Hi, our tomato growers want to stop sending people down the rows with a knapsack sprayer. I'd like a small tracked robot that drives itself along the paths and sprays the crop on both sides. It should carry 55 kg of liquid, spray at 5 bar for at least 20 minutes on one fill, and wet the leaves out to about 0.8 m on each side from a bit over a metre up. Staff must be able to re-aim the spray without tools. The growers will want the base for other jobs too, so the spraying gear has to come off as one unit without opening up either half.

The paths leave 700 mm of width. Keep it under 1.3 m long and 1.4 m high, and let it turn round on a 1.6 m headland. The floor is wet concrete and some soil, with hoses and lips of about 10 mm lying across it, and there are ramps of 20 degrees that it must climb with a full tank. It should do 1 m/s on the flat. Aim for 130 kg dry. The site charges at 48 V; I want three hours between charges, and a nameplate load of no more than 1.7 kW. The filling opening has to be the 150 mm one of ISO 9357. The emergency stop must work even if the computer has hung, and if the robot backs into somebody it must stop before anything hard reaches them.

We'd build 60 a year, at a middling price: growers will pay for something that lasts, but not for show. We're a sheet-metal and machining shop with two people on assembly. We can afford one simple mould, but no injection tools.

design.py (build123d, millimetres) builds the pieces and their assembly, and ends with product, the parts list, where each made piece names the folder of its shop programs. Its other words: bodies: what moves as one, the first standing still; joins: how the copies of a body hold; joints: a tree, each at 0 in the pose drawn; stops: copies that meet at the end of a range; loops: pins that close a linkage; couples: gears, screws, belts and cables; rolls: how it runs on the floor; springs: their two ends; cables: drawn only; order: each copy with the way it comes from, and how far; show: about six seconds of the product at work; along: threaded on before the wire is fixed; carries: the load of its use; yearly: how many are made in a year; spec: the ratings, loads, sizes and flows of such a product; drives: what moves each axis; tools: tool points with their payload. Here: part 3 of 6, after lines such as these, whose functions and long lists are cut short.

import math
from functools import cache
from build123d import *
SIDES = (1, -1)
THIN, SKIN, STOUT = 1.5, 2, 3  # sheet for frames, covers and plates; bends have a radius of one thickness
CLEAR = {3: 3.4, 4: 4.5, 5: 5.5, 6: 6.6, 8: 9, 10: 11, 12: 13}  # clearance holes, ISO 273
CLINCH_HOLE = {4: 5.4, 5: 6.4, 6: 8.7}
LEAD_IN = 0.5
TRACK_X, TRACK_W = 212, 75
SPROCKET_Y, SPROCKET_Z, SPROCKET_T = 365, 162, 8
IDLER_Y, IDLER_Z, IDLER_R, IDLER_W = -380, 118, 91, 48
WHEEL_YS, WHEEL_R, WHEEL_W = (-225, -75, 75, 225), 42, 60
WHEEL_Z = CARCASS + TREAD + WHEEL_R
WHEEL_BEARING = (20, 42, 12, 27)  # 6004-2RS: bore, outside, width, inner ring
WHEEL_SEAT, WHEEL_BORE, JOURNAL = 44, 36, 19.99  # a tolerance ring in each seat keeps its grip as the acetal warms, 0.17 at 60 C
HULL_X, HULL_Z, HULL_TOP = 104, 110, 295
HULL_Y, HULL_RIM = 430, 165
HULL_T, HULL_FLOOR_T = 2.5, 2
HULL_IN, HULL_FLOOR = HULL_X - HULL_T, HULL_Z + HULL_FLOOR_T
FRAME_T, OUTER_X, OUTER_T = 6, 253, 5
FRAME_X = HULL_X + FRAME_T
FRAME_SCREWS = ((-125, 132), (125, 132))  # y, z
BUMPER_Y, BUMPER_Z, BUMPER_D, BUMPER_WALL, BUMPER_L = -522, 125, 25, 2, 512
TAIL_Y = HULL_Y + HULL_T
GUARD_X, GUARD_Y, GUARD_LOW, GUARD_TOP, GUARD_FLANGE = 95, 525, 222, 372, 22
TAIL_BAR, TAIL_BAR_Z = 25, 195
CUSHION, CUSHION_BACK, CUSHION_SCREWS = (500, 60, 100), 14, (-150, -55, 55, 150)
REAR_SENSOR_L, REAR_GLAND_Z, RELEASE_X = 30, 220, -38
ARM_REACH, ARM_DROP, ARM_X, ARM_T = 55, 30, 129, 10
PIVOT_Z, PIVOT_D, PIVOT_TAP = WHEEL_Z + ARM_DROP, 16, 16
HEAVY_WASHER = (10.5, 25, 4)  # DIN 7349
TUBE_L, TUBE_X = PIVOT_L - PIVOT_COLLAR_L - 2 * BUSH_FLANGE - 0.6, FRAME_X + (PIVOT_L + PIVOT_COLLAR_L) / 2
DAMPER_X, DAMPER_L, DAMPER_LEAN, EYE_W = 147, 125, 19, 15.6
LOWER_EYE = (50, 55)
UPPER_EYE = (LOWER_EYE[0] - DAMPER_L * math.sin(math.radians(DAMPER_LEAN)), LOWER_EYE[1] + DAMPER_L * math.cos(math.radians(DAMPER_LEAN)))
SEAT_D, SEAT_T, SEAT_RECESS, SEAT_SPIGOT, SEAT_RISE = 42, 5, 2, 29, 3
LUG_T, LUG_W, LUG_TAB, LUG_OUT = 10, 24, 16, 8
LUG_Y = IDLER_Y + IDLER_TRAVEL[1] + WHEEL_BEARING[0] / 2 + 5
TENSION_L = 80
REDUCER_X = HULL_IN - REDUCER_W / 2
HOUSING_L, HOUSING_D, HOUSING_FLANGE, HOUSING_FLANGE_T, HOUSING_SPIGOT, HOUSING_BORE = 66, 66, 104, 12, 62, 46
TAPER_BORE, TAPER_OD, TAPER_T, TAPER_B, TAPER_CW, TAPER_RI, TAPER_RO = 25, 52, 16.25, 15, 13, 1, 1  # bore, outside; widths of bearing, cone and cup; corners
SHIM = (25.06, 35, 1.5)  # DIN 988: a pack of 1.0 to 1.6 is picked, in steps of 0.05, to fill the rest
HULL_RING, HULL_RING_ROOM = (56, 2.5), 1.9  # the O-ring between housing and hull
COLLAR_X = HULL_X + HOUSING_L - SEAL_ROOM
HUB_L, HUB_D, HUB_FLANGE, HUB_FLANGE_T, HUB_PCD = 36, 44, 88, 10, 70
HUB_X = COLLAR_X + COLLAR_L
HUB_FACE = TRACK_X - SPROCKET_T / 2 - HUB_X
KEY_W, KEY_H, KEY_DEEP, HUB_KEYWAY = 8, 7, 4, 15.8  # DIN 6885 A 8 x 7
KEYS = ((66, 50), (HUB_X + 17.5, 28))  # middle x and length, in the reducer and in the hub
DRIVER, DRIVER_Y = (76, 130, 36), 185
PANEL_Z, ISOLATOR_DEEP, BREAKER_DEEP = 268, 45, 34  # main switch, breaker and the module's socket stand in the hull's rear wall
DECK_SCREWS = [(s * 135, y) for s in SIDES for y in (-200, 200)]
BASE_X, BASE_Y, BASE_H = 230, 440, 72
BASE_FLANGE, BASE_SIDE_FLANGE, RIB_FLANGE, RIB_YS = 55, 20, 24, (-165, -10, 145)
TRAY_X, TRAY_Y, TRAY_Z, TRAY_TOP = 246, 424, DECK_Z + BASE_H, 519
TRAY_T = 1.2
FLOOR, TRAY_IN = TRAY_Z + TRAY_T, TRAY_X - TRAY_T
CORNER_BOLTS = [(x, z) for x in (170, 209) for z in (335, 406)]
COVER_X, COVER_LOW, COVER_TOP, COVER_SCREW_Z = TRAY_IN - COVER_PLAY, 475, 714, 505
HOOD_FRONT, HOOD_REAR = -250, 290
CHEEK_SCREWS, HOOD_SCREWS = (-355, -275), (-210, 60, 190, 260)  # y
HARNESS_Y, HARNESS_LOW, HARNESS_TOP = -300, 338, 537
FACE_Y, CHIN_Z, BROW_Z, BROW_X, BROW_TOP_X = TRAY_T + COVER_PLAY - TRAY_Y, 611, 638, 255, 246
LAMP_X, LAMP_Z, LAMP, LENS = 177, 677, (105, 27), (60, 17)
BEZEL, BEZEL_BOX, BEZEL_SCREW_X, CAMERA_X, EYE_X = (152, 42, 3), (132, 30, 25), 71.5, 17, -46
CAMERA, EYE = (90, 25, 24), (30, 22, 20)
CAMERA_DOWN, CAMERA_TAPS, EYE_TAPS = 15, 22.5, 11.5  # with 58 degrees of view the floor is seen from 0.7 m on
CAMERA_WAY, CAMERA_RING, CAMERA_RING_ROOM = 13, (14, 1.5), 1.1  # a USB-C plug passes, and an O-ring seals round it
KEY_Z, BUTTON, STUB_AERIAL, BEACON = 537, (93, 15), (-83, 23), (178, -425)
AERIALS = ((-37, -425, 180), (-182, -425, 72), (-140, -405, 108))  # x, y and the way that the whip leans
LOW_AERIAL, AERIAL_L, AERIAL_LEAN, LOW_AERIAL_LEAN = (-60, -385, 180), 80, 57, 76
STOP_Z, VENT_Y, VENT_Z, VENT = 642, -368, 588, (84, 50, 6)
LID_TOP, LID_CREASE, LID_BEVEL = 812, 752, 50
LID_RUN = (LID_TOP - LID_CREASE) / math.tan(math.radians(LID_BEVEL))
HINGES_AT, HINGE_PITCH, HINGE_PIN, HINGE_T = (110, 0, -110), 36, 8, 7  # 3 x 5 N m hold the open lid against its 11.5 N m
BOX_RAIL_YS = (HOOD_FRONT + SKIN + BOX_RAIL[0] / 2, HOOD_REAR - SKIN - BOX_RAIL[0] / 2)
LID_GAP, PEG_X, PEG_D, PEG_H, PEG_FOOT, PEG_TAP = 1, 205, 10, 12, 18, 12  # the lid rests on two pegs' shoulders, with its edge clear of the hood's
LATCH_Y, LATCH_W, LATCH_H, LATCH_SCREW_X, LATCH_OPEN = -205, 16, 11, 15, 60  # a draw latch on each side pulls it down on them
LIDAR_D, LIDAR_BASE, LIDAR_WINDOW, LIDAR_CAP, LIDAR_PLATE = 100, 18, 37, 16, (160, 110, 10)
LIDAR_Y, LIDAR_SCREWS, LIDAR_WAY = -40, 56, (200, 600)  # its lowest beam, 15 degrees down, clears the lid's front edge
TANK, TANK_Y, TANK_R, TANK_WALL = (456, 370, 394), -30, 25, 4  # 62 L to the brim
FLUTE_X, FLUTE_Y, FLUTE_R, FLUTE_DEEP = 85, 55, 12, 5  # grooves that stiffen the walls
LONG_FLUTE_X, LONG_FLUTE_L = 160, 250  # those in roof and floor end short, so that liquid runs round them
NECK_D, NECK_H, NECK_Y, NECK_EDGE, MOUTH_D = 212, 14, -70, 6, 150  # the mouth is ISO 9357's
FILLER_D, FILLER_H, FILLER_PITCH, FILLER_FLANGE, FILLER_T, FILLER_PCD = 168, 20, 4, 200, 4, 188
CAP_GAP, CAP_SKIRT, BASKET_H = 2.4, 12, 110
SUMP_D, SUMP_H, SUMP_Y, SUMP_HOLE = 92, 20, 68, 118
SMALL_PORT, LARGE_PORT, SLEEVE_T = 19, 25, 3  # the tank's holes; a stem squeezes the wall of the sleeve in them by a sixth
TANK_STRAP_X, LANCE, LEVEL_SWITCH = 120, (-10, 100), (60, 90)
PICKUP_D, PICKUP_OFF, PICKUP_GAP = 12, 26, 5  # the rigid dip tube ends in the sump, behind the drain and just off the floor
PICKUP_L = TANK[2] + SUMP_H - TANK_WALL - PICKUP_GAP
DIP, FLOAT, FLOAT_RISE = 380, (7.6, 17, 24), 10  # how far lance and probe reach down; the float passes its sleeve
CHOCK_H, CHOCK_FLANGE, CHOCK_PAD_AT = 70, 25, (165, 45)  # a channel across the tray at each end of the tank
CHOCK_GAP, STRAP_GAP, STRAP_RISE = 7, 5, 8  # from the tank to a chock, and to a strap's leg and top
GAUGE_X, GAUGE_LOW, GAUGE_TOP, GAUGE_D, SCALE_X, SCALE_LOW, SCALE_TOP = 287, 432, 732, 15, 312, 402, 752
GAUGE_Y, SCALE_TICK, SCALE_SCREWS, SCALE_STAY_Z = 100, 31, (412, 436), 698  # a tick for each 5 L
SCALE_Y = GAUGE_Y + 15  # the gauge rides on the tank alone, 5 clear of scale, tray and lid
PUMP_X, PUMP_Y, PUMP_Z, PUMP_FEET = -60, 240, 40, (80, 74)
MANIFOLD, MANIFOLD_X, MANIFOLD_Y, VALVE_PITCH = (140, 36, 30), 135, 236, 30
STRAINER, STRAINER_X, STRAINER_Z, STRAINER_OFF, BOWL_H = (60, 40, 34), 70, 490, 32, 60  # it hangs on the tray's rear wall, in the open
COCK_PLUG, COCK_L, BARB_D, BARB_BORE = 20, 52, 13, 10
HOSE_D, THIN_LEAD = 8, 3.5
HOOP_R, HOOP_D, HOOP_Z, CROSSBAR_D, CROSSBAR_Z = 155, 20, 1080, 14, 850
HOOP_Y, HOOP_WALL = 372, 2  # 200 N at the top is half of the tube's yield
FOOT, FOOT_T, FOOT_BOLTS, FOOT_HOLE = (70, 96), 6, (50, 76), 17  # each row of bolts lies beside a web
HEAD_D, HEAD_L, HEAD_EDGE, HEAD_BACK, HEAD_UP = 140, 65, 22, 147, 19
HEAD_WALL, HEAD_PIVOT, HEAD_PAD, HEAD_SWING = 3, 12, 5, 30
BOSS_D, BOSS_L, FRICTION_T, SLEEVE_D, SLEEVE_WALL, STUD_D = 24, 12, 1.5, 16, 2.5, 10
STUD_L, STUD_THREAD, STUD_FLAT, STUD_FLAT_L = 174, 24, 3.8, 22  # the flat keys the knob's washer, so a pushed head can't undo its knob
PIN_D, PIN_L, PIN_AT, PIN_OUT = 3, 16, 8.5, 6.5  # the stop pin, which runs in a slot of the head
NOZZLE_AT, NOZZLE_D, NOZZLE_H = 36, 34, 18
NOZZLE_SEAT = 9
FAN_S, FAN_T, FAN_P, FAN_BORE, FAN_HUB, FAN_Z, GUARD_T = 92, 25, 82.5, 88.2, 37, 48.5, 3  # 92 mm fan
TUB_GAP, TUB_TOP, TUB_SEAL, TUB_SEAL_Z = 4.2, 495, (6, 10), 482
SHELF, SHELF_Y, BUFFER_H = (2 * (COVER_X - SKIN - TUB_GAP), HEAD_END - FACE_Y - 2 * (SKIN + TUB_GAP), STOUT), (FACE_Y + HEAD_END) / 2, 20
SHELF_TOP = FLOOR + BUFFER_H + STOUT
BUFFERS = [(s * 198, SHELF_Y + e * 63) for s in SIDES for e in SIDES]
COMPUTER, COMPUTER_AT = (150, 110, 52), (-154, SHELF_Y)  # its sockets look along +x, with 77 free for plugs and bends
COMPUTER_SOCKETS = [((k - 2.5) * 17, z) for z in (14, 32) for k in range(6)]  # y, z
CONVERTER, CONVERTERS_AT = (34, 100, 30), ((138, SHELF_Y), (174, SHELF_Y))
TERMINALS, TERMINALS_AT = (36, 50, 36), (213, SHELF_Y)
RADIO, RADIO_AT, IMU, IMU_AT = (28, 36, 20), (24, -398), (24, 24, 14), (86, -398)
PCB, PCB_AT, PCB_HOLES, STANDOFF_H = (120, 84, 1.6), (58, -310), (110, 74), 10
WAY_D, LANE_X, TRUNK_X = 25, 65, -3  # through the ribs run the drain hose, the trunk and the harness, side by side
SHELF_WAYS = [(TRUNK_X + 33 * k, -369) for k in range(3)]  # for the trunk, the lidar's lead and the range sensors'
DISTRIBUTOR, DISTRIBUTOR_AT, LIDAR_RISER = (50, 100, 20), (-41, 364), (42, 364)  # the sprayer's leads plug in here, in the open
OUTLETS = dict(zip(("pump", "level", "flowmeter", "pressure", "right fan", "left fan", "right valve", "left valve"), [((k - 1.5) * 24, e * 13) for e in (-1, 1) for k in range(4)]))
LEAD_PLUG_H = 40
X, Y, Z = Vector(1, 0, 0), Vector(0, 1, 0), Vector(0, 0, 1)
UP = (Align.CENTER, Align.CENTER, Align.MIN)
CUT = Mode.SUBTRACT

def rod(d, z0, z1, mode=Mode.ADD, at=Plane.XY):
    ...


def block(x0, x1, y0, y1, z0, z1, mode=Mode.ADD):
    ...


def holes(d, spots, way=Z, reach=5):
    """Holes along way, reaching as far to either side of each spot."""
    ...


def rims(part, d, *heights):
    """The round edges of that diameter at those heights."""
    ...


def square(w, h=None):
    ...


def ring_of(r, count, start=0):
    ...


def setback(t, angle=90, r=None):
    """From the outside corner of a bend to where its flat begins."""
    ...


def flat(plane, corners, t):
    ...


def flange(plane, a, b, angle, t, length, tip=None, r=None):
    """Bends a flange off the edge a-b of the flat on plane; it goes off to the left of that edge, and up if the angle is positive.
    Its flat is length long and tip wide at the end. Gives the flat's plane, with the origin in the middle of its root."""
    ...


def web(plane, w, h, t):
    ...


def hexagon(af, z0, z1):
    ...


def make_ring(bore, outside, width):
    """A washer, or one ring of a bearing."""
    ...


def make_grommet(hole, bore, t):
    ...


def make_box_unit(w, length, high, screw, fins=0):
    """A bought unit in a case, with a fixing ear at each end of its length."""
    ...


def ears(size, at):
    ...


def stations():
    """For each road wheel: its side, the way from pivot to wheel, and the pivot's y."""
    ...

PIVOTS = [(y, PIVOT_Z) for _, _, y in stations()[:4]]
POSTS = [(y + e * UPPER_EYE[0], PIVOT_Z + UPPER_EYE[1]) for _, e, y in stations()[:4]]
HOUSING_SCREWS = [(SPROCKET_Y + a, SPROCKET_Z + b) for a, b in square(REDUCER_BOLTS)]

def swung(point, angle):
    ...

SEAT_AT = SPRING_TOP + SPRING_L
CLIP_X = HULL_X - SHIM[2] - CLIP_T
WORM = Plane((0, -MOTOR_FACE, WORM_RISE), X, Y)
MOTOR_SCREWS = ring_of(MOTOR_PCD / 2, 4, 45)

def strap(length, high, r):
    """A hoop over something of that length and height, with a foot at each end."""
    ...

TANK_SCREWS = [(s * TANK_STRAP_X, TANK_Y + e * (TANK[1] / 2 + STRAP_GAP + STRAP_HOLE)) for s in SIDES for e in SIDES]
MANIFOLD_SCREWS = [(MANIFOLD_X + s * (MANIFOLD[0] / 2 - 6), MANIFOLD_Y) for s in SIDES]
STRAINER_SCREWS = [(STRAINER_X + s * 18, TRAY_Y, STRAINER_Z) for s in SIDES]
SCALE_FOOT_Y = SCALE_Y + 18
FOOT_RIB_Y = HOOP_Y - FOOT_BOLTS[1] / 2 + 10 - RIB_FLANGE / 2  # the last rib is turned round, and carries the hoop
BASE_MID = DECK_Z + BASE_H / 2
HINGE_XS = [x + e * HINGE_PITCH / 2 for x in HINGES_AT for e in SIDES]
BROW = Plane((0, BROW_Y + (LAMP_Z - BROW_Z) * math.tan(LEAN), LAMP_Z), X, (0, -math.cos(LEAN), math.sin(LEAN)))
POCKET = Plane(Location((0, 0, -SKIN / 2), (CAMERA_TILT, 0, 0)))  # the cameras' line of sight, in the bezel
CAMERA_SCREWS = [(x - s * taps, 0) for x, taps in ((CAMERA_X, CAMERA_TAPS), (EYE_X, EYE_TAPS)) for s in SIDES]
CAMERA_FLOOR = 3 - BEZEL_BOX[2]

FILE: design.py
def make_camera_bezel():
    """The flange lies on the brow; the pocket looks down at the path, and drains itself."""
    w, h, deep = BEZEL_BOX
    with BuildPart() as bezel:
        with BuildSketch(POCKET.offset(-deep)):
            RectangleRounded(w, h, 2)
        extrude(amount=2 * deep)
        split(bisect_by=Plane.XY, keep=Keep.BOTTOM)
        with BuildSketch():
            RectangleRounded(*BEZEL[:2], 2)
        extrude(amount=BEZEL[2])
        with BuildSketch(POCKET.offset(CAMERA_FLOOR)):
            Rectangle(w - 4, h - 4)
        extrude(amount=2 * deep, mode=CUT)
        holes(CLEAR[3], [(s * BEZEL_SCREW_X, 0) for s in SIDES])
        holes(CLEAR[3], [POCKET.from_local_coords((*p, -deep)) for p in CAMERA_SCREWS], POCKET.z_dir)
        ways = [POCKET.from_local_coords((x, 0, CAMERA_FLOOR)) for x in (CAMERA_X, EYE_X)]
        holes(CAMERA_WAY, ways, POCKET.z_dir)
        holes(CAMERA_RING[0] + 2 * CAMERA_RING[1] + 0.4, ways, POCKET.z_dir, CAMERA_RING_ROOM)
    return bezel.part


def make_depth_camera():
    with BuildPart() as camera:
        with BuildSketch():
            SlotOverall(*CAMERA[:2])
        extrude(amount=CAMERA[2])
        holes(3, [(s * CAMERA_TAPS, 0) for s in SIDES], reach=6)
    return camera.part


def make_camera_face():
    with BuildPart() as glass:
        with BuildSketch(Plane.XY.offset(CAMERA[2])):
            SlotOverall(CAMERA[0] - 10, CAMERA[1] - 9)
        extrude(amount=1.5)
        holes(9, [(x, 0, CAMERA[2] + 1.5) for x in (-28, -10, 12, 28)], reach=0.6)
    return glass.part


def make_row_camera():
    with BuildPart() as camera:
        Box(*EYE, align=UP)
        rod(14, EYE[2], EYE[2] + 4)
        holes(3, [(s * EYE_TAPS, 0) for s in SIDES], reach=6)
    return camera.part


def panel_device(thread, deep, bezel, high, edge):
    """A threaded barrel behind the panel and a rounded bezel in front."""
    with BuildPart() as device:
        rod(bezel, 0, high)
        fillet(rims(device, bezel, high), edge)
        rod(thread, -14, 0)
        rod(thread - 3, -deep, -14)
    return device.part


def make_key_switch():
    with BuildPart() as switch:
        add(panel_device(22, 45, 28, 8, 2))
        rod(13.1, -10, 8, CUT)
    return switch.part


def make_key_lock():
    with BuildPart() as lock:
        rod(13, -10, 10)
        block(-1, 1, -4.5, 4.5, 8.5, 10, CUT)
    return lock.part


def make_stop_body():
    return panel_device(22, 47, 30, 11, 1)


def make_stop_mushroom():
    with BuildPart() as head:
        rod(60, 15, 26)
        fillet(rims(head, 60, 26), 8)
        rod(20, 11, 15)
    return head.part


def make_charge_socket():
    return panel_device(22, 26, 25, 28, 5)


def make_beacon():
    return panel_device(12, 22, 19, 15, 7)


def make_start_button():
    return panel_device(12, 22, 15, 5, 2)


def make_aerial(lean, length):
    """A whip on a knuckle, folded toward +x."""
    with BuildPart() as aerial:
        rod(6, -9, 0)
        rod(10, 0, 11)
        fillet(rims(aerial, 10, 11), 2)
        with Locations(Location((0, 0, 6), (0, lean, 0))):
            Cone(3.6, 2.4, length, align=UP)
    return aerial.part


def make_shelf():
    with BuildPart() as shelf:
        with BuildSketch():
            with Locations((0, SHELF_Y)):
                RectangleRounded(*SHELF[:2], setback(SKIN))
        extrude(amount=SHELF[2])
        holes(CLEAR[6], BUFFERS)
        holes(20.3, SHELF_WAYS)
        holes(CLINCH_HOLE[4], SHELF_TAPS)
        holes(4.2, PCB_SPOTS)
    return shelf.part


def make_tub_wall():
    """Half of the wall that stands round the shelf's edge; the seams lie on y = 0."""
    back, high = setback(SKIN), TUB_TOP - SHELF_TOP
    with BuildPart() as wall:
        face = Plane((0, -SHELF[1] / 2, high / 2), -X, Y)
        for edge in web(face, SHELF[0] - 2 * back, high, SKIN)[1::2]:
            flange(face, *edge, 90, SKIN, SHELF[1] / 2 - back)
    return wall.part


def make_tub_seal():
    """A strip stuck round the tub's rim, with its ends butted; the head squeezes it by 30%."""
    wide, high = TUB_SEAL
    with BuildPart() as seal:
        with BuildSketch():
            RectangleRounded(SHELF[0] + 2 * wide, SHELF[1] + 2 * wide, 2)
            RectangleRounded(*SHELF[:2], setback(SKIN), mode=CUT)
        extrude(amount=high)
    return seal.part


def make_computer():
    with BuildPart() as computer:
        add(make_box_unit(*COMPUTER, 4, 13))
        with Locations(*[(COMPUTER[0] / 2, y, z) for y, z in COMPUTER_SOCKETS]):
            Box(4, 13, 7, mode=CUT)
    return computer.part


def make_distributor():
    """Eight keyed M12 sockets; its trunk leaves underneath."""
    with BuildPart() as box:
        add(make_box_unit(*DISTRIBUTOR, 5), rotation=(0, 0, 90))
        holes(12, [(*p, DISTRIBUTOR[2]) for p in OUTLETS.values()], reach=9)
        rod(16, -4, 0, at=Plane((TRUNK_X - DISTRIBUTOR_AT[0], 0, 0)))
    return box.part


def make_lead_plug():
    with BuildPart() as plug:
        rod(12, -8, 0)
        rod(14.5, 0, 12)
        with Locations((0, 0, 12)):
            Cone(6.5, 4, LEAD_PLUG_H - 12, align=UP)
    return plug.part


SHELF_TAPS = [*ears(COMPUTER, COMPUTER_AT), *ears(TERMINALS, TERMINALS_AT), *[p for at in CONVERTERS_AT for p in ears(CONVERTER, at)], *[(at[0] + b, at[1]) for size, at in ((RADIO, RADIO_AT), (IMU, IMU_AT)) for _, b in ears(size, (0, 0))]]
PCB_SPOTS = [(PCB_AT[0] + a, PCB_AT[1] + b) for a, b in square(*PCB_HOLES)]


def make_control_board():
    with BuildPart() as board:
        Box(*PCB, align=UP)
        holes(3.2, square(*PCB_HOLES))
    return board.part


def make_buffer():
    with BuildPart() as mount:
        rod(20, 0, BUFFER_H)
        rod(6, -10, 0)
        rod(6, BUFFER_H - 8, BUFFER_H, CUT)
    return mount.part


# Liquid

FILLER_SCREWS = ring_of(FILLER_PCD / 2, 8)


def tank_body(inset):
    """The tank's outside, or the room so far within it; it stands on z = 0 about its middle, and its sump hangs below."""
    w, length, high = TANK
    with BuildPart() as solid:
        with Locations((0, 0, inset)):
            Box(w - 2 * inset, length - 2 * inset, high - 2 * inset, align=UP)
        fillet(solid.edges(), TANK_R - inset)
        rod(NECK_D - 2 * inset, high - TANK_R, high + NECK_H - inset, at=Plane((0, NECK_Y - TANK_Y, 0)))
        fillet(rims(solid, NECK_D - 2 * inset, high + NECK_H - inset), NECK_EDGE - inset)
        fillet(rims(solid, NECK_D - 2 * inset, high - inset), NECK_EDGE + inset)
        rod(SUMP_D - 2 * inset, inset - SUMP_H, TANK_R, at=Plane((-LANE_X, SUMP_Y - TANK_Y, 0)))
        fillet(rims(solid, SUMP_D - 2 * inset, inset - SUMP_H), 8 - inset)
        fillet(rims(solid, SUMP_D - 2 * inset, inset), 6 + inset)
        out = FLUTE_R - FLUTE_DEEP
        holes(2 * (FLUTE_R + inset), square(2 * FLUTE_X, length + 2 * out) + square(w + 2 * out, 2 * FLUTE_Y), reach=high)
        with Locations(*[Plane((k * LONG_FLUTE_X, 0, z), Z * way, Y) for z, way, row in ((-out, -1, (-1, 0, 1)), (high + out, 1, SIDES)) for k in row]):
            add(long_flute(FLUTE_R + inset), mode=CUT)
    return solid.part


def long_flute(r):
    with BuildPart() as flute:
        with BuildSketch(Plane.XZ):
            SlotCenterToCenter(LONG_FLUTE_L, 2 * r, 90)
            split(bisect_by=Plane.YZ)
        revolve(axis=Axis.Z)
    return flute.part


def make_tank():
    with BuildPart() as tank:
        add(tank_body(0))
        add(tank_body(TANK_WALL), mode=CUT)
        holes(MOUTH_D, [(0, NECK_Y - TANK_Y, TANK[2] + NECK_H)], reach=TANK_WALL + 1)
        holes(CLEAR[4], [(x, NECK_Y - TANK_Y + y, TANK[2] + NECK_H) for x, y in FILLER_SCREWS])
        for spot, way, d in tank_ports():
            holes(d, [spot], way)
    return tank.part


def tank_ports():
    """Outlet, return, the gauge's two, level switch and drain, in the tank's coordinates, each with its way out and its hole."""
    w, _, high = TANK
    return [((-LANE_X, SUMP_Y + PICKUP_OFF - TANK_Y, high), Z, SMALL_PORT), ((LANCE[0], LANCE[1] - TANK_Y, high), Z, SMALL_PORT),
            *[((-w / 2, GAUGE_Y - TANK_Y, z - FLOOR), -X, SMALL_PORT) for z in (GAUGE_LOW, GAUGE_TOP)],
            ((LEVEL_SWITCH[0], LEVEL_SWITCH[1] - TANK_Y, high), Z, LARGE_PORT), ((-LANE_X, SUMP_Y - TANK_Y, -SUMP_H), -Z, LARGE_PORT)]


def make_tank_strap():
    """Stands on the chocks, and holds the tank down through two foam pads."""
    with BuildPart() as band:
        strap(TANK[1] + 2 * STRAP_GAP, TANK[2] + STRAP_RISE - CHOCK_H, TANK_R)
        holes(CLEAR[5], [(0, y - TANK_Y) for _, y in TANK_SCREWS[:2]])
    return band.part


def make_filler_ring():
    """Is bedded in butyl sealant on the tank's neck, and carries the cap's thread."""
    with BuildPart() as ring:
        rod(FILLER_FLANGE, 0, FILLER_T)
        rod(FILLER_D, 0, FILLER_H)
        rod(MOUTH_D, 0, FILLER_H, CUT)
        holes(CLEAR[4], FILLER_SCREWS)
    return ring.part


def make_tank_cap():
    """A ribbed screw cap with a breather valve; z = 0 is the top of the filler ring."""
    top = CAP_GAP + 3
    with BuildPart() as cap:
        rod(FILLER_D + 10, -CAP_SKIRT, top)
        fillet(rims(cap, FILLER_D + 10, top), 2)
        with Locations(*[(*p, -CAP_SKIRT) for p in ring_of(FILLER_D / 2 + 5, 12)]):
            Cylinder(3.5, CAP_SKIRT + CAP_GAP, align=UP)
        rod(22, top, top + 3)
        fillet(rims(cap, 22, top + 3), 2)
        rod(FILLER_D, -CAP_SKIRT, CAP_GAP, CUT)
    return cap.part


def make_cap_gasket():
    return make_ring(MOUTH_D + 7, FILLER_D - 1, 3)


def make_filler_basket():
    """Hangs by its rim in the mouth."""
    low = MOUTH_D / 2 - 12
    with BuildPart() as basket:
        with BuildSketch(Plane.XZ):
            Polygon((0, -BASKET_H), (low, -BASKET_H), (MOUTH_D / 2 - 0.5, 0), (MOUTH_D / 2 + 3, 0), (MOUTH_D / 2 + 3, 1.5), (MOUTH_D / 2 - 2, 1.5), (low - 1.5, 1.5 - BASKET_H), (0, 1.5 - BASKET_H), align=None)
        revolve(axis=Axis.Z)
        holes(32, [(*p, -BASKET_H) for p in [(0, 0), *ring_of(40, 6)]])  # the mesh in these windows isn't drawn
    return basket.part


def make_sleeve(hole):
    return make_grommet(hole, hole - 2 * SLEEVE_T, TANK_WALL)


def stem_of(hole):
    return hole - 2 * SLEEVE_T + 1


def port_stem(flange_d, hole=SMALL_PORT):
    """Is pushed through a rubber sleeve in the tank's wall; the barb catches behind the sleeve."""
    d = stem_of(hole)
    rod(d, -6, 1.5)
    with Locations((0, 0, -10)):
        Cone(d / 2 - 1, d / 2 + 0.6, 4.4, align=UP)
    rod(flange_d, 1.5, 4)


def elbow_head(z, d, barb, bore, low):
    """From 4 up to a hose barb at the height z, which points along x; the passage begins at low."""
    run = Plane((0, 0, z), z_dir=X)
    rod(d, 4, z + d / 2)
    rod(barb, 0, ELBOW_OUT, at=run)
    rod(bore + 1, low, z + bore / 2 + 0.5, CUT)
    rod(bore, 0, ELBOW_OUT, CUT, run)


ELBOW_OUT, ELBOW_Z, DRAIN_DROP = 30, 14, FLOOR - SUMP_H - BASE_MID


def make_tank_fitting():
    """Elbow and dip tube are one piece, so the suction line has no joint inside the tank; a notch keeps the foot open if it meets the floor."""
    with BuildPart() as fitting:
        port_stem(22)
        rod(PICKUP_D, -PICKUP_L, -9)
        elbow_head(ELBOW_Z, 16, BARB_D, 8, -PICKUP_L)
        block(-PICKUP_D, PICKUP_D, -2.5, 2.5, -PICKUP_L, 4 - PICKUP_L, CUT)
    return fitting.part


def make_drain_elbow():
    with BuildPart() as elbow:
        port_stem(28, LARGE_PORT)
        elbow_head(DRAIN_DROP, 20, BARB_D, BARB_BORE, -10)
    return elbow.part


def make_return_lance():
    """Leads the regulator's surplus down to a jet, which sweeps the floor and keeps the mix stirred."""
    with BuildPart() as lance:
        port_stem(22)
        rod(11, -DIP, -10)
        elbow_head(ELBOW_Z, 14, HOSE_D, 5.5, 3 - DIP)
        rod(2.5, 0, 6, CUT, Plane((0, 0, 6 - DIP), z_dir=-X))
    return lance.part


def make_level_switch():
    """The reed contact lies in the stem, between the two collars that keep the float."""
    with BuildPart() as probe:
        port_stem(28, LARGE_PORT)
        rod(16, 4, 12)
        rod(7, -DIP, -10)
        for z in (-DIP, 2 + FLOAT[2] + FLOAT_RISE - DIP):
            rod(12, z, z + 2)
    return probe.part


GAUGE_OUT = GAUGE_X - TANK[0] / 2


def make_gauge_elbow():
    """z runs out of the tank, and y toward the other elbow."""
    run = Plane((0, 0, GAUGE_OUT), X, Y)
    with BuildPart() as elbow:
        block(-10, 10, -10, 20, GAUGE_OUT - 10, GAUGE_OUT + 10)
        fillet(elbow.edges(), 3)
        port_stem(20)
        rod(stem_of(SMALL_PORT), 4, GAUGE_OUT - 9)
        rod(6, -10, GAUGE_OUT + 4, CUT)
        rod(5, 0, 10, CUT, run)
        rod(GAUGE_D, 10, 20, CUT, run)
    return elbow.part


def make_gauge_tube():
    return make_ring(GAUGE_D - 4, GAUGE_D, GAUGE_TOP - GAUGE_LOW - 20)


def make_gauge_tap():
    """The bleed tap under the lower elbow."""
    with BuildPart() as tap:
        hexagon(14, 0, 5)
        rod(9, 5, 12)
        rod(18, 12, 22)
        chamfer(rims(tap, 18, 12, 22), 1.5)
    return tap.part


def make_gauge_scale():
    """Stands behind the gauge's tube and guards it, with a foot on the tray's wall and one on the hood's."""
    t, edge, corner = STOUT, 8 - GAUGE_X, 4
    feet = ((-TRAY_X - setback(t), SCALE_LOW, SCALE_SCREWS[1] + 10), (-COVER_X - setback(t), SCALE_STAY_Z - 14, SCALE_STAY_Z + 14))
    (root, foot_low, foot_top), (stay, stay_low, stay_top) = feet
    with BuildPart() as scale:
        face = Plane((0, SCALE_Y + t, 0), X, -Y)
        flat(face, [(-SCALE_X, foot_low + corner), (corner - SCALE_X, foot_low), (root, foot_low), (root, foot_top), (edge, foot_top), (edge, stay_low), (stay, stay_low), (stay, stay_top), (edge, stay_top),
                    (edge, SCALE_TOP - corner), (edge - corner, SCALE_TOP), (corner - SCALE_X, SCALE_TOP), (-SCALE_X, SCALE_TOP - corner)], t)
        for x, low, top in feet:
            flange(face, (x, top), (x, low), -90, t, 22)
        holes(CLEAR[5], [(-TRAY_X, SCALE_FOOT_Y, z) for z in (*SCALE_SCREWS, SCALE_STAY_Z)], X)
        for a, b, z in scale_ticks():
            block(a, b, SCALE_Y, SCALE_Y + 0.3, z - 0.15, z + 0.15, CUT)
    return scale.part


def scale_ticks():
    return [(2 - SCALE_X, (16 if k % 2 else 10) - SCALE_X, z) for k, z in enumerate(range(GAUGE_LOW + SCALE_TICK, GAUGE_TOP, SCALE_TICK))]


G12, G14 = (20.955, 1.814), (13.157, 1.337)  # pipe threads G1/2 and G1/4
PUMP_IN, PUMP_OUT = Plane((-75, 0, PUMP_Z), Z, -X), Plane((-50, 0, PUMP_Z + 32))


def make_pump():
    with BuildPart() as pump:
        block(-75, -25, -28, 28, 4, PUMP_Z + 32)
        fillet(pump.edges().filter_by(Axis.X), 8)
        rod(56, -25, 75, at=Plane((0, 0, PUMP_Z), z_dir=X))
        block(-25, 50, -15, 15, 0, PUMP_Z)
        Box(PUMP_FEET[0] + 20, PUMP_FEET[1] + 14, 4, align=UP)
        holes(CLEAR[5], square(*PUMP_FEET))
        rod(G12[0], -12, 0, CUT, PUMP_IN)
        rod(8, -29, 0, CUT, PUMP_IN)
        rod(G14[0], -10, 0, CUT, PUMP_OUT)
        rod(7, -32, 0, CUT, PUMP_OUT)
    return pump.part

def make_pump_elbow():
    with BuildPart() as elbow:
        rod(G12[0], -11, 0)
        hexagon(24, 0, 4)
        elbow_head(ELBOW_Z, 18, BARB_D, 8, -11)
    return elbow.part


COCK_STEM = Plane((0, 0, COCK_PLUG), Z, X)


def make_cock_body():
    """A quarter-turn cock, from a G1/2 nipple to a hose barb along z; its stem points along x."""
    with BuildPart() as body:
        block(-13, 13, -13, 13, 6, 2 * COCK_PLUG - 6)
        fillet(body.edges().filter_by(Axis.Z), 4)
        rod(G12[0], -11, 0)
        hexagon(24, 0, 6)
        rod(BARB_D, COCK_PLUG, COCK_L)
        rod(BARB_BORE, -11, COCK_L, CUT)
        rod(18.1, -9.05, 9.05, CUT, COCK_STEM)
        rod(8.1, 0, 13, CUT, COCK_STEM)
    return body.part


def make_cock_plug():
    """Open, with its handle along the flow."""
    with BuildPart() as plug:
        block(16, 28, -5, 5, COCK_PLUG - 16, COCK_PLUG + 24)
        fillet(plug.edges(), 2)
        rod(18, -9, 9, at=COCK_STEM)
        rod(8, 9, 18, at=COCK_STEM)
        rod(BARB_BORE, 0, COCK_L, CUT)
    return plug.part


def make_hose_tail():
    """Screws onto the drain cock from inside, and clamps it to the rear member."""
    with BuildPart() as tail:
        hexagon(27, 0, 14)
        rod(BARB_D, 14, ELBOW_OUT)
        rod(G12[0], 0, 11, CUT)
        rod(BARB_BORE, 0, ELBOW_OUT, CUT)
    return tail.part


STRAINER_IN, STRAINER_OUT = Plane((-STRAINER[0] / 2, 0, 0), Z, -X), Plane((0, -STRAINER[1] / 2, 0), X, -Y)


def make_strainer():
    """The head: liquid comes from -x, goes down into the bowl, and rises through the screen to leave toward -y."""
    w, deep, high = STRAINER
    with BuildPart() as head:
        Box(w, deep, high)
        fillet(head.edges().filter_by(Axis.Z), 5)
        block(-25, 25, 0, STRAINER_OFF, -8, 8)
        rod(BARB_D, 0, 18, at=STRAINER_OUT)
        rod(G12[0], -12, 0, CUT, STRAINER_IN)
        rod(BARB_BORE, -22, 0, CUT, STRAINER_IN)
        rod(7, -high / 2, 0, CUT, Plane((-11, 0, 0)))
        rod(8, -deep / 2, 18, CUT, STRAINER_OUT)
        rod(9, -high / 2, 5, CUT)
        rod(32, -high / 2, 9 - high / 2, CUT)
        holes(5, [(x - STRAINER_X, STRAINER_OFF, 0) for x, _, _ in STRAINER_SCREWS], Y, 12)
    return head.part


def make_strainer_bowl():
    """Hangs from z = 0, and unscrews by hand with its screen."""
    with BuildPart() as bowl:
        rod(STRAINER[1], -BOWL_H, 0)
        fillet(rims(bowl, STRAINER[1], -BOWL_H), 8)
        rod(32, 0, 8)
        rod(27, 4 - BOWL_H, 8, CUT)
    return bowl.part


REGULATOR_H, BYPASS = 38, Plane((0, 0, 18), z_dir=Y)


def make_relief_valve():
    """Stands in the pump's outlet and is set to 5 bar by its knob; the surplus leaves along y, ahead of the flowmeter."""
    with BuildPart() as valve:
        block(-12, 12, -12, 12, 0, REGULATOR_H)
        fillet(valve.edges().filter_by(Axis.Z), 3)
        rod(G14[0], -9, 0)
        rod(HOSE_D, 0, 26, at=BYPASS)
        rod(14, -24, 0, at=BYPASS)
        rod(24, -38, -24, at=BYPASS)
        rod(7, -9, REGULATOR_H, CUT)
        rod(G14[0], REGULATOR_H - 10, REGULATOR_H, CUT)
        rod(4, 0, 26, CUT, BYPASS)
    return valve.part


def make_flowmeter():
    with BuildPart() as meter:
        rod(G14[0], -9, 0)
        hexagon(19, 0, 5)
        rod(30, 5, 32)
        rod(HOSE_D, 32, 46)
        rod(5.5, -9, 46, CUT)
    return meter.part


INLET_X, SENSOR_X, *VALVE_XS = [MANIFOLD_X + (k - 1.5) * VALVE_PITCH for k in range(4)]
HOSE_Z = FLOOR + 22


def make_manifold():
    """The inlet is on top, the outlets at the rear; the pressure sensor and the valves screw in from above."""
    w, deep, high = MANIFOLD
    with BuildPart() as manifold:
        Box(w, deep, high, align=UP)
        holes(CLEAR[5], [(x - MANIFOLD_X, 0) for x, _ in MANIFOLD_SCREWS], reach=high)
        inlet = Plane((INLET_X - MANIFOLD_X, 0, 0))
        rod(HOSE_D, high, high + 14, at=inlet)
        rod(5.5, 8, high + 14, CUT, inlet)
        rod(7, INLET_X - MANIFOLD_X - 4, VALVE_XS[1] - MANIFOLD_X + 4, CUT, Plane((0, 0, 10), z_dir=X))
        for x in (SENSOR_X, *VALVE_XS):
            rod(G14[0], high - 11, high, CUT, Plane((x - MANIFOLD_X, 0, 0)))
            rod(5, 10, high, CUT, Plane((x - MANIFOLD_X, 0, 0)))
        for x in VALVE_XS:
            outlet = Plane((x - MANIFOLD_X, 0, HOSE_Z - FLOOR), z_dir=Y)
            rod(HOSE_D, deep / 2, deep / 2 + 14, at=outlet)
            rod(4, 0, deep / 2 + 14, CUT, outlet)
    return manifold.part


def make_valve():
    with BuildPart() as valve:
        rod(G14[0], -5.5, 0)
        hexagon(17, 0, 6)
        rod(26, 6, 44)
        fillet(rims(valve, 26, 44), 3)
    return valve.part


def make_pressure_sensor():
    with BuildPart() as sensor:
        rod(G14[0], -9, 0)
        hexagon(19, 0, 8)
        rod(18, 8, 44)
        chamfer(rims(sensor, 18, 44), 3)
    return sensor.part


# Hoop and heads

HOOP_FOOT = FLOOR + FOOT_T


def make_hoop():
    """Drawn about the centre of its arc."""
    leg = HOOP_Z - HOOP_FOOT
    with BuildPart() as hoop:
        with BuildLine(Plane.XZ) as path:
            Line((-HOOP_R, -leg), (-HOOP_R, 0))
            ThreePointArc((-HOOP_R, 0), (0, HOOP_R), (HOOP_R, 0))
            Line((HOOP_R, 0), (HOOP_R, -leg))
        with BuildSketch(Plane((-HOOP_R, 0, -leg))):
            Circle(HOOP_D / 2)
            Circle(HOOP_D / 2 - HOOP_WALL, mode=CUT)
        sweep(path=path.wire())
    return hoop.part


CROSSBAR_L = 2 * HOOP_R - 15


def make_crossbar():
    with BuildPart() as bar:
        rod(CROSSBAR_D, -CROSSBAR_L / 2, CROSSBAR_L / 2, at=Plane.YZ)
        rod(CROSSBAR_D - 2 * HOOP_WALL, -CROSSBAR_L / 2, CROSSBAR_L / 2, CUT, Plane.YZ)
        holes(HOOP_D, [(s * HOOP_R, 0) for s in SIDES], reach=CROSSBAR_D)
    return bar.part


def make_hoop_foot():
    with BuildPart() as foot:
        with BuildSketch():
            RectangleRounded(*FOOT, 8)
        extrude(amount=FOOT_T)
        holes(CLEAR[6], square(*FOOT_BOLTS), reach=FOOT_T)
        holes(FOOT_HOLE, [(0, 0)], reach=FOOT_T)
    return foot.part


def make_head_boss():
    with BuildPart() as boss:
        rod(BOSS_D, 0, BOSS_L)
        chamfer(rims(boss, BOSS_D, 0, BOSS_L), LEAD_IN)
        rod(STUD_D + 0.1, 0, BOSS_L, CUT)
        holes(PIN_D, [(PIN_AT, 0)], reach=BOSS_L)
    return boss.part


def make_head_stud():
    """The plain end is welded in the boss; the other is threaded M10."""
    with BuildPart() as stud:
        rod(STUD_D, 0, STUD_L)
        chamfer(rims(stud, STUD_D, 0, STUD_L), 1)
        block(STUD_FLAT, STUD_D, -STUD_D, STUD_D, STUD_L - STUD_FLAT_L, STUD_L, CUT)
    return stud.part


def make_knob_washer():
    with BuildPart() as washer:
        with BuildSketch():
            Circle(BOSS_D / 2)
        extrude(amount=SKIN)
        with BuildSketch():
            Circle(STUD_D / 2 + 0.15)
            split(bisect_by=Plane.YZ.offset(STUD_FLAT + 0.15), keep=Keep.BOTTOM)
        extrude(amount=SKIN, mode=CUT)
    return washer.part


PAD_OUT = HEAD_D / 2 + 2
PAD_IN = PAD_OUT - HEAD_PAD - HEAD_WALL


def make_spray_head():
    """The open back lies on z = 0 and the air leaves along z; the nozzle stands at +x, and the pivot runs along y."""
    play = 0.3
    turn = HEAD_SWING - math.degrees(play / PIN_AT)
    with BuildPart() as skin:
        rod(HEAD_D, 0, HEAD_L)
        fillet(rims(skin, HEAD_D, HEAD_L), HEAD_EDGE)
    with BuildPart() as room:
        rod(HEAD_D - 2 * HEAD_WALL, 0, HEAD_L - HEAD_WALL)
        fillet(rims(room, HEAD_D - 2 * HEAD_WALL, HEAD_L - HEAD_WALL), HEAD_EDGE - HEAD_WALL)
        rod(FAN_BORE + 2 * HEAD_WALL, FAN_Z, HEAD_L, CUT)
        holes(10, [(*p, HEAD_L) for p in square(FAN_P)], reach=HEAD_L - FAN_Z)
    with BuildPart() as head:
        add(skin.part)
        add(room.part, mode=CUT)
        rod(FAN_BORE, 0, HEAD_L, CUT)
        with BuildSketch(Plane.XY.offset(HEAD_L - HEAD_WALL)):  # the outlet's grille
            for r in (35, 24, 13):
                Circle(r)
                Circle(r - 2, mode=CUT)
            with PolarLocations(0, 3):
                Rectangle(FAN_BORE + 2, 2.4)
            Circle(6)
        extrude(amount=HEAD_WALL)
        rod(18, HEAD_L - NOZZLE_SEAT, HEAD_L, at=Plane((NOZZLE_AT, 0, 0)))
        holes(CLEAR[6], [(NOZZLE_AT, 0, HEAD_L)], reach=NOZZLE_SEAT)
        for s in SIDES:
            pad = Plane((0, 0, HEAD_PIVOT), Z, Y * s)
            rod(BOSS_D - 0.2, PAD_IN, PAD_OUT, at=pad)
            with BuildSketch(pad.offset(PAD_OUT)):
                SlotArc(Edge.make_three_point_arc(*[swung((PIN_AT, 0), e * turn) for e in (-1, 0, 1)]), PIN_D + 2 * play)
            extrude(amount=FRICTION_T - PIN_OUT - 0.5, mode=CUT)
        holes(STUD_D + 0.4, [(0, 0, HEAD_PIVOT)], Y, PAD_OUT)
        holes(3.4, [(*p, FAN_Z) for p in square(FAN_P)], reach=10.6)
    return head.part


def make_head_sleeve():
    return make_ring(SLEEVE_D - 2 * SLEEVE_WALL, SLEEVE_D, 2 * PAD_IN)


def make_friction_washer():
    with BuildPart() as washer:
        rod(BOSS_D, 0, FRICTION_T)
        holes(STUD_D + 0.5, [(0, 0)])
        holes(PIN_D + 0.2, [(PIN_AT, 0)])
    return washer.part


def make_stop_pin():
    """ISO 8752, 3 x 16."""
    with BuildPart() as pin:
        rod(PIN_D, 0, PIN_L)
        chamfer(rims(pin, PIN_D, 0, PIN_L), 0.3)
        rod(PIN_D - 1.2, 0, PIN_L, CUT)
        block(-0.2, 0.2, 0, PIN_D, 0, PIN_L, CUT)
    return pin.part


def make_star_knob():
    """DIN 6336, 50, with an M10 bush."""
    with BuildPart() as knob:
        with BuildSketch(Plane.XY.offset(17)) as star:
            Circle(25)
            with PolarLocations(28, 7):
                Circle(7.5, mode=CUT)
            fillet(star.vertices(), 3)
        extrude(amount=17)
        chamfer(knob.edges().group_by(Axis.Z)[-1], 1.5)
        rod(18, 0, 17)
        rod(STUD_D, 0, 18, CUT)
    return knob.part


def make_nozzle():
    """Hollow cone, with an anti-drip valve; the hose comes in at +x."""
    inlet = Plane((0, 0, 6), z_dir=X)
    with BuildPart() as nozzle:
        rod(NOZZLE_D, 0, NOZZLE_H)
        fillet(rims(nozzle, NOZZLE_D, NOZZLE_H), 10)
        rod(6, -NOZZLE_SEAT - 7, 0)
        rod(HOSE_D, 0, NOZZLE_D / 2 + 12, at=inlet)
        rod(4, -2, NOZZLE_D / 2 + 12, CUT, inlet)
        rod(1.5, 6, NOZZLE_H, CUT)
        rod(6, NOZZLE_H - 2, NOZZLE_H, CUT)
    return nozzle.part


def make_fan_frame():
    """The outlet face lies on z = 0 and the air flows toward -z."""
    with BuildPart() as frame:
        with BuildSketch(Plane.XY, Plane.XY.offset(FAN_T - 4)):
            RectangleRounded(FAN_S, FAN_S, 4)
        extrude(amount=4)
        rod(FAN_S - 0.4, 0, FAN_T)
        for spot in square(FAN_P):
            rod(8, 0, FAN_T, at=Plane((*spot, 0)))
        rod(FAN_BORE, 0, FAN_T, CUT)
        rod(FAN_HUB, 0, 3)
        with PolarLocations(0, 2, 0, 180):
            Box(FAN_BORE + 1, 4, 3, align=UP)
        rod(8, 3, 16)  # the bearing tube
        holes(4.3, square(FAN_P), reach=FAN_T)
    return frame.part


def make_fan_rotor():
    low, high, tip = 3.3, FAN_T - 0.5, FAN_BORE / 2 - 1.2
    with BuildPart() as blade:
        for r, lean in ((FAN_HUB / 2 - 3, 52), (tip + 2, 34)):
            c, s = math.cos(math.radians(lean)), math.sin(math.radians(lean))
            with BuildSketch(Plane((r, 0, (low + high) / 2), (0, c, s), X)):
                Rectangle(0.85 * (high - low) / s, 1.2)
        loft()
        rod(2 * tip, low, high, Mode.INTERSECT)
    with BuildPart() as rotor:
        rod(FAN_HUB, low, high)
        with PolarLocations(0, 7):
            add(blade.part)
        rod(8.1, low, 16.2, CUT)
    return rotor.part


def make_fan_guard():
    with BuildPart() as guard:
        with BuildSketch():
            for r in (46, 36, 26, 16):
                Circle(r)
                Circle(r - 2, mode=CUT)
            with PolarLocations(0, 2, 45, 180):
                Rectangle(FAN_P * math.sqrt(2), 3)
            with Locations(*square(FAN_P)):
                Circle(4.5)
                Circle(2.2, mode=CUT)
        extrude(amount=GUARD_T)
    return guard.part


CLIP_HOSE = HOOP_D / 2 + 2 + HOSE_D / 2
CLIP_LEAD = (8, CLIP_HOSE)


def make_hose_clip():
    """The hose and the fan's lead snap into its two open eyes."""
    eyes = (((0, CLIP_HOSE), HOSE_D), (CLIP_LEAD, THIN_LEAD))
    with BuildPart() as clip:
        with BuildSketch():
            Circle(HOOP_D / 2 + 1.5)
            for eye, d in eyes:
                with Locations(eye):
                    Circle(d / 2 + 2.2)
            for eye, d in eyes:
                with Locations(eye):
                    Circle(d / 2 + 0.4, mode=CUT)
                    Rectangle(0.8 * d, 2 * d, align=(Align.CENTER, Align.MIN), mode=CUT)
            Circle(HOOP_D / 2, mode=CUT)
            with Locations((0, -HOOP_D / 2)):
                Rectangle(HOOP_D - 1.2, HOOP_D, mode=CUT)
        extrude(amount=8)
    return clip.part


def make_cable_clip():
    """The cable snaps in from above, and runs along y."""
    with BuildPart() as clip:
        Box(19, 19, 2, align=UP)
        rod(10, -4, 4, at=Plane((0, 0, 6), z_dir=Y))
        holes(6.4, [(0, 0, 6)], Y)
        block(-2.4, 2.4, -5, 5, 6, 12, CUT)
    return clip.part


# Where every copy stands

def facing(spot, way, x=None):
    """A place whose z points along way."""
    return (Plane(spot, z_dir=way) if x is None else Plane(spot, x, way)).location


def outward(s, x, y, z):
    return facing((s * x, y, z), X * s, Y)


def side_plate(s, x, y=0, z=0, e=1):
    return facing((s * x, y, z), X * e, Y * e)


def front_plate(y):
    return facing((0, y, 0), -Y, X)


def both(x, spots, way=1):
    """Places on both sides, pointing out of the robot or, with way -1, into it."""
    return [facing((s * x, y, z), X * (s * way), Y) for s in SIDES for y, z in spots]


def upright(spots, z, way=1):
    return [facing((x, y, z), Z * way, X) for x, y in spots]


def within(places, *moves):
    return [place * move for place in places for move in moves]


FLIP, HERE = Rot(180, 0, 0), [Location()]
STATIONS = stations()
WHEEL_SPOTS = [(y, WHEEL_Z) for y in WHEEL_YS]
DAMPERS = [facing((s * DAMPER_X, y + e * UPPER_EYE[0], PIVOT_Z + UPPER_EYE[1]), (0, e * (UPPER_EYE[0] - LOWER_EYE[0]), UPPER_EYE[1] - LOWER_EYE[1]), X) for s, e, y in STATIONS]
LOWER_EYES = [(y + e * LOWER_EYE[0], PIVOT_Z + LOWER_EYE[1]) for _, e, y in STATIONS[:4]]
WHEELS, IDLERS = both(TRACK_X - WHEEL_W / 2, WHEEL_SPOTS), both(TRACK_X - IDLER_W / 2, [(IDLER_Y, IDLER_Z)])
WHEEL_BEARINGS = within(WHEELS, Pos(), Pos(0, 0, WHEEL_W - WHEEL_BEARING[2])) + within(IDLERS, Pos(), Pos(0, 0, IDLER_W - WHEEL_BEARING[2]))
LUGS = [(s, x, way) for s in SIDES for x, way in ((FRAME_X, 1), (OUTER_X, -1))]
TENSIONERS = [facing((s * (x + way * LUG_OUT), IDLER_Y + JOURNAL / 2 + TENSION_L, IDLER_Z), Y, Z) for s, x, way in LUGS]
LOCK_ROOM = TENSIONERS[0].position.Y - LUG_Y - LUG_T
OUTPUTS = both(0, [(SPROCKET_Y, SPROCKET_Z)])
REDUCERS = [Pos(s * REDUCER_X, SPROCKET_Y, SPROCKET_Z) for s in SIDES]
MOTORS = within(REDUCERS, facing(WORM.origin, Y, -X))
DRIVE_BEARINGS = within(OUTPUTS, Pos(0, 0, HULL_X + TAPER_T) * FLIP, Pos(0, 0, COLLAR_X - TAPER_T))
TANK_AT, PUMP_AT, MANIFOLD_AT, LIDAR_AT = Pos(0, TANK_Y, FLOOR), Location((PUMP_X, PUMP_Y, FLOOR), (0, 0, 180)), Pos(MANIFOLD_X, MANIFOLD_Y, FLOOR), Pos(0, LIDAR_Y, LID_TOP + LIDAR_PLATE[2])
PORTS = [TANK_AT * facing(spot, way, Y if way.Z else Z) for spot, way, _ in tank_ports()]
NECK_AT, CAP_AT = [Pos(0, NECK_Y, FLOOR + TANK[2] + NECK_H + up) for up in (0, FILLER_H)]
REGULATOR_AT, STRAINER_AT = PUMP_AT * PUMP_OUT.location, Pos(STRAINER_X, TRAY_Y - TRAY_T - STRAINER_OFF, STRAINER_Z)
COCKS = [STRAINER_AT * STRAINER_IN.location, facing((-LANE_X, BASE_Y, BASE_MID), Y, Z)]
SHUT = Pos(0, 0, COCK_PLUG) * Rot(90, 0, 0) * Pos(0, 0, -COCK_PLUG)
CHOCKS = [Location((0, TANK_Y + e * (TANK[1] / 2 + CHOCK_GAP), FLOOR), (0, 0, 90 - 90 * e)) for e in SIDES]
BREAKER_AT, RELEASE_AT, ISOLATOR_AT, PLUG_AT = [facing((x, TAIL_Y, PANEL_Z), Y, Z) for x in (-LANE_X, RELEASE_X, 0, LANE_X)]
CUSHION_AT, REAR_SENSOR_AT, REAR_GLAND_AT = [facing((0, y, z), Y, X) for y, z in ((GUARD_Y, TAIL_BAR_Z), (GUARD_Y, BASE_MID), (TAIL_Y, REAR_GLAND_Z))]
BOX_RAILS = [Location((0, y, COVER_TOP), (0, 0, turn)) for y, turn in zip(BOX_RAIL_YS, (180, 0))]
PEGS = [(s * PEG_X, BOX_RAIL_YS[0]) for s in SIDES]
LATCHES = [facing((s * COVER_X, LATCH_Y, COVER_TOP), X * s, Y * s) for s in SIDES]
HINGES = [facing((x, HOOD_REAR, COVER_TOP), Y, Z) for x in HINGES_AT]
HEADS = [facing((0, HOOP_Y + HOOP_D / 2 + BOSS_L + FRICTION_T + PAD_OUT, HOOP_Z), (s * math.cos(math.radians(HEAD_UP)), 0, math.sin(math.radians(HEAD_UP))), (-s * math.sin(math.radians(HEAD_UP)), 0, math.cos(math.radians(HEAD_UP)))) * Pos(0, 0, HEAD_BACK) for s in SIDES]
HEAD_AXES = [facing((p.origin.X, HOOP_Y + HOOP_D / 2, p.origin.Z), Y, p.z_dir) for p in (Plane(head).offset(HEAD_PIVOT) for head in HEADS)]
HEAD_CLAMP = BOSS_L + FRICTION_T + 2 * PAD_OUT
FANS = within(HEADS, Pos(0, 0, FAN_Z) * FLIP)
NOZZLES = [head * Pos(NOZZLE_AT, 0, HEAD_L) * Rot(0, 0, -90 * s) for s, head in zip(SIDES, HEADS)]
LAMPS = [BROW.location * Pos(s * LAMP_X, 0) * Rot(0, 0, 90 - 90 * s) for s in SIDES]
WHIPS = [Location((x, y, COVER_TOP), (0, 0, turn)) for x, y, turn in (*AERIALS, LOW_AERIAL)] + [BROW.location * Location((*STUB_AERIAL, 0), (0, 0, 90))]
KEY_AT, STOP_AT, SOCKET_AT = facing((0, FACE_Y, KEY_Z), -Y, X), outward(-1, COVER_X, HARNESS_Y, STOP_Z), outward(-1, COVER_X, HARNESS_Y, HARNESS_TOP)
SMALL_DEVICES = [Pos(*BEACON, COVER_TOP), BROW.location * Pos(*BUTTON)]
HEAD_PLUG_AT, HOOD_CLIP = facing((COVER_X, HARNESS_Y, HARNESS_TOP), X, -Z), facing((LIDAR_WAY[0], HOOD_REAR, LIDAR_WAY[1]), Y, -X)
LID_CLIP = facing((LIDAR_WAY[0], HOOD_REAR - LID_RUN / 2, (LID_TOP + LID_CREASE) / 2), Z.rotate(Axis.X, -LID_BEVEL), X)
BEHIND, IN_HULL = Pos(0, 0, -SKIN) * FLIP, Pos(0, 0, -HULL_T) * FLIP
CORNER_SPOTS = [(s * x, z) for s in SIDES for x, z in CORNER_BOLTS]
HINGE_HOLES = [facing((x, HOOD_REAR, COVER_TOP + e * HINGE_PITCH / 2), Y) for e in (-1, 1) for x in HINGE_XS]
HEAD_SPOTS, HOOD_SPOTS = [[(y, COVER_SCREW_Z) for y in ys] for ys in (CHEEK_SCREWS, HOOD_SCREWS)]
SCALE_SPOTS = [(SCALE_FOOT_Y, z) for z in SCALE_SCREWS]
RIBS = [*[Pos(0, y, 0) for y in RIB_YS], Location((0, FOOT_RIB_Y, 0), (0, 0, 180))]

PLACES = {
    "Hull floor": HERE,
    "Hull left": HERE,
    "Hull right": HERE,
    "Hull front": [front_plate(-HULL_Y)],
    "Hull rear": [front_plate(TAIL_Y)],
    "Guard arm": [side_plate(s, GUARD_X + HULL_T / 2) for s in SIDES],
    "Rear guard": HERE,
    "Tail bar": [Pos(0, GUARD_Y - TAIL_BAR / 2, TAIL_BAR_Z)],
    "Bumper carrier": [CUSHION_AT],
    "Bumper cushion": [CUSHION_AT],
    "Carrier screw": [CUSHION_AT * Pos(x, 0, -BUMPER_WALL) * FLIP for x in CUSHION_SCREWS],
    "Rear sensor": [REAR_SENSOR_AT],
    "Rear sensor nut": [REAR_SENSOR_AT * BEHIND],
    "Release button": [RELEASE_AT],
    "Release nut": [RELEASE_AT * IN_HULL],
    "Deck rail": [Location((0, 0, HULL_TOP), (0, 0, 90 - 90 * s)) for s in SIDES],
    "Deck nut": upright(DECK_SCREWS, HULL_TOP - HULL_T, -1),
    "Track frame": [side_plate(s, HULL_X + FRAME_T / 2) for s in SIDES],
    "Frame screw": both(HULL_IN, FRAME_SCREWS, -1),
    "Plate stay": both(FRAME_X, FRAME_SCREWS),
    "Stay screw": both(OUTER_X + OUTER_T, FRAME_SCREWS),
    "Outer plate": [side_plate(s, OUTER_X + OUTER_T / 2) for s in SIDES],
    "Tension lug": [facing((s * x, LUG_Y + LUG_T / 2, IDLER_Z), Y, Z * (s * way)) for s, x, way in LUGS],
    "Tension screw": TENSIONERS,
    "Tension nut": within(TENSIONERS, Pos(0, 0, -LOCK_ROOM)),
    "Pivot pin": both(FRAME_X, PIVOTS),
    "Pivot washer": both(HULL_X, PIVOTS, -1),
    "Pivot bolt": both(HULL_X - HEAVY_WASHER[2], PIVOTS, -1),
    "Outer screw": both(OUTER_X + OUTER_T, PIVOTS),
    "Swing arm": [side_plate(s, ARM_X + ARM_T / 2, y, PIVOT_Z, e) for s, e, y in STATIONS],
    "Arm tube": both(TUBE_X, PIVOTS),
    "Bush": within(both(TUBE_X, PIVOTS), Pos(0, 0, TUBE_L / 2), FLIP * Pos(0, 0, TUBE_L / 2)),
    "Stub axle": both(ARM_X + ARM_T, WHEEL_SPOTS),
    "Axle washer": both(ARM_X, WHEEL_SPOTS, -1),
    "Axle bolt": both(ARM_X - HEAVY_WASHER[2], WHEEL_SPOTS, -1),
    "Road wheel": WHEELS,
    "Idler": IDLERS,
    "Idler axle": both(FRAME_X, [(IDLER_Y, IDLER_Z)]),
    "Wheel bearing inner": WHEEL_BEARINGS,
    "Wheel bearing outer": WHEEL_BEARINGS,
    "Tolerance ring": WHEEL_BEARINGS,
    "Wheel circlip": within(WHEELS, Pos(0, 0, WHEEL_W)) + within(IDLERS, Pos(0, 0, IDLER_W)),
    "Damper post": both(FRAME_X, POSTS),
    "Post screw": both(HULL_IN, POSTS, -1),
    "Damper body": DAMPERS,
    "Damper rod": DAMPERS,
    "Bump rubber": within(DAMPERS, Pos(0, 0, SEAT_RISE - SEAT_AT)),
    "Spring": within(DAMPERS, Pos(0, 0, -SEAT_AT)),
    "Spring seat": within(DAMPERS, Pos(0, 0, -SEAT_AT - SEAT_T)),
    "Upper eye screw": both(ARM_X + ARM_T, POSTS),
    "Lower eye screw": both(ARM_X + ARM_T, LOWER_EYES),
    "Track": [side_plate(s, TRACK_X) for s in SIDES],
    "Drive bearing inner": DRIVE_BEARINGS,
    "Drive bearing outer": DRIVE_BEARINGS,
    "Reducer housing": REDUCERS,
    "Reducer input": REDUCERS,
    "Reducer output": REDUCERS,
    "Motor stator": MOTORS,
    "Motor rotor": MOTORS,
    "Motor brake": MOTORS,
    "Motor encoder": MOTORS,
    "Motor screw": within(MOTORS, *[Pos(*p, -8) * FLIP for p in MOTOR_SCREWS]),
    "Shaft housing": within(OUTPUTS, Pos(0, 0, HULL_X)),
    "Housing O-ring": within(OUTPUTS, Pos(0, 0, HULL_X + HULL_RING_ROOM / 2)),
    "Housing screw": both(FRAME_X + HOUSING_FLANGE_T, HOUSING_SCREWS),
    "Shaft seal": within(OUTPUTS, Pos(0, 0, HULL_X + HOUSING_L - 1) * FLIP),
    "Drive shaft": OUTPUTS,
    "Cone spacer": within(OUTPUTS, Pos(0, 0, HULL_X + TAPER_B)),
    "Shaft shim": within(OUTPUTS, Pos(0, 0, HULL_X - SHIM[2])),
    "Shaft circlip": within(OUTPUTS, Pos(0, 0, CLIP_X)),
    "Reducer key": within(OUTPUTS, facing((TAPER_BORE / 2 - KEY_DEEP, 0, KEYS[0][0]), X, Z)),
    "Hub key": within(OUTPUTS, facing((TAPER_BORE / 2 - KEY_DEEP, 0, KEYS[1][0]), X, Z)),
    "Sprocket hub": within(OUTPUTS, Pos(0, 0, HUB_X)),
    "Sprocket": within(OUTPUTS, Pos(0, 0, HUB_X + HUB_FACE)),
    "Sprocket screw": within(OUTPUTS, *[Pos(*p, HUB_X + HUB_FACE + SPROCKET_T) for p in ring_of(HUB_PCD / 2, 4, 45)]),
    "Hub washer": within(OUTPUTS, Pos(0, 0, HUB_X + HUB_L)),
    "Hub screw": within(OUTPUTS, Pos(0, 0, HUB_X + HUB_L + 2.5)),
    "Motor driver": upright([(s * REDUCER_X, DRIVER_Y) for s in SIDES], HULL_FLOOR),
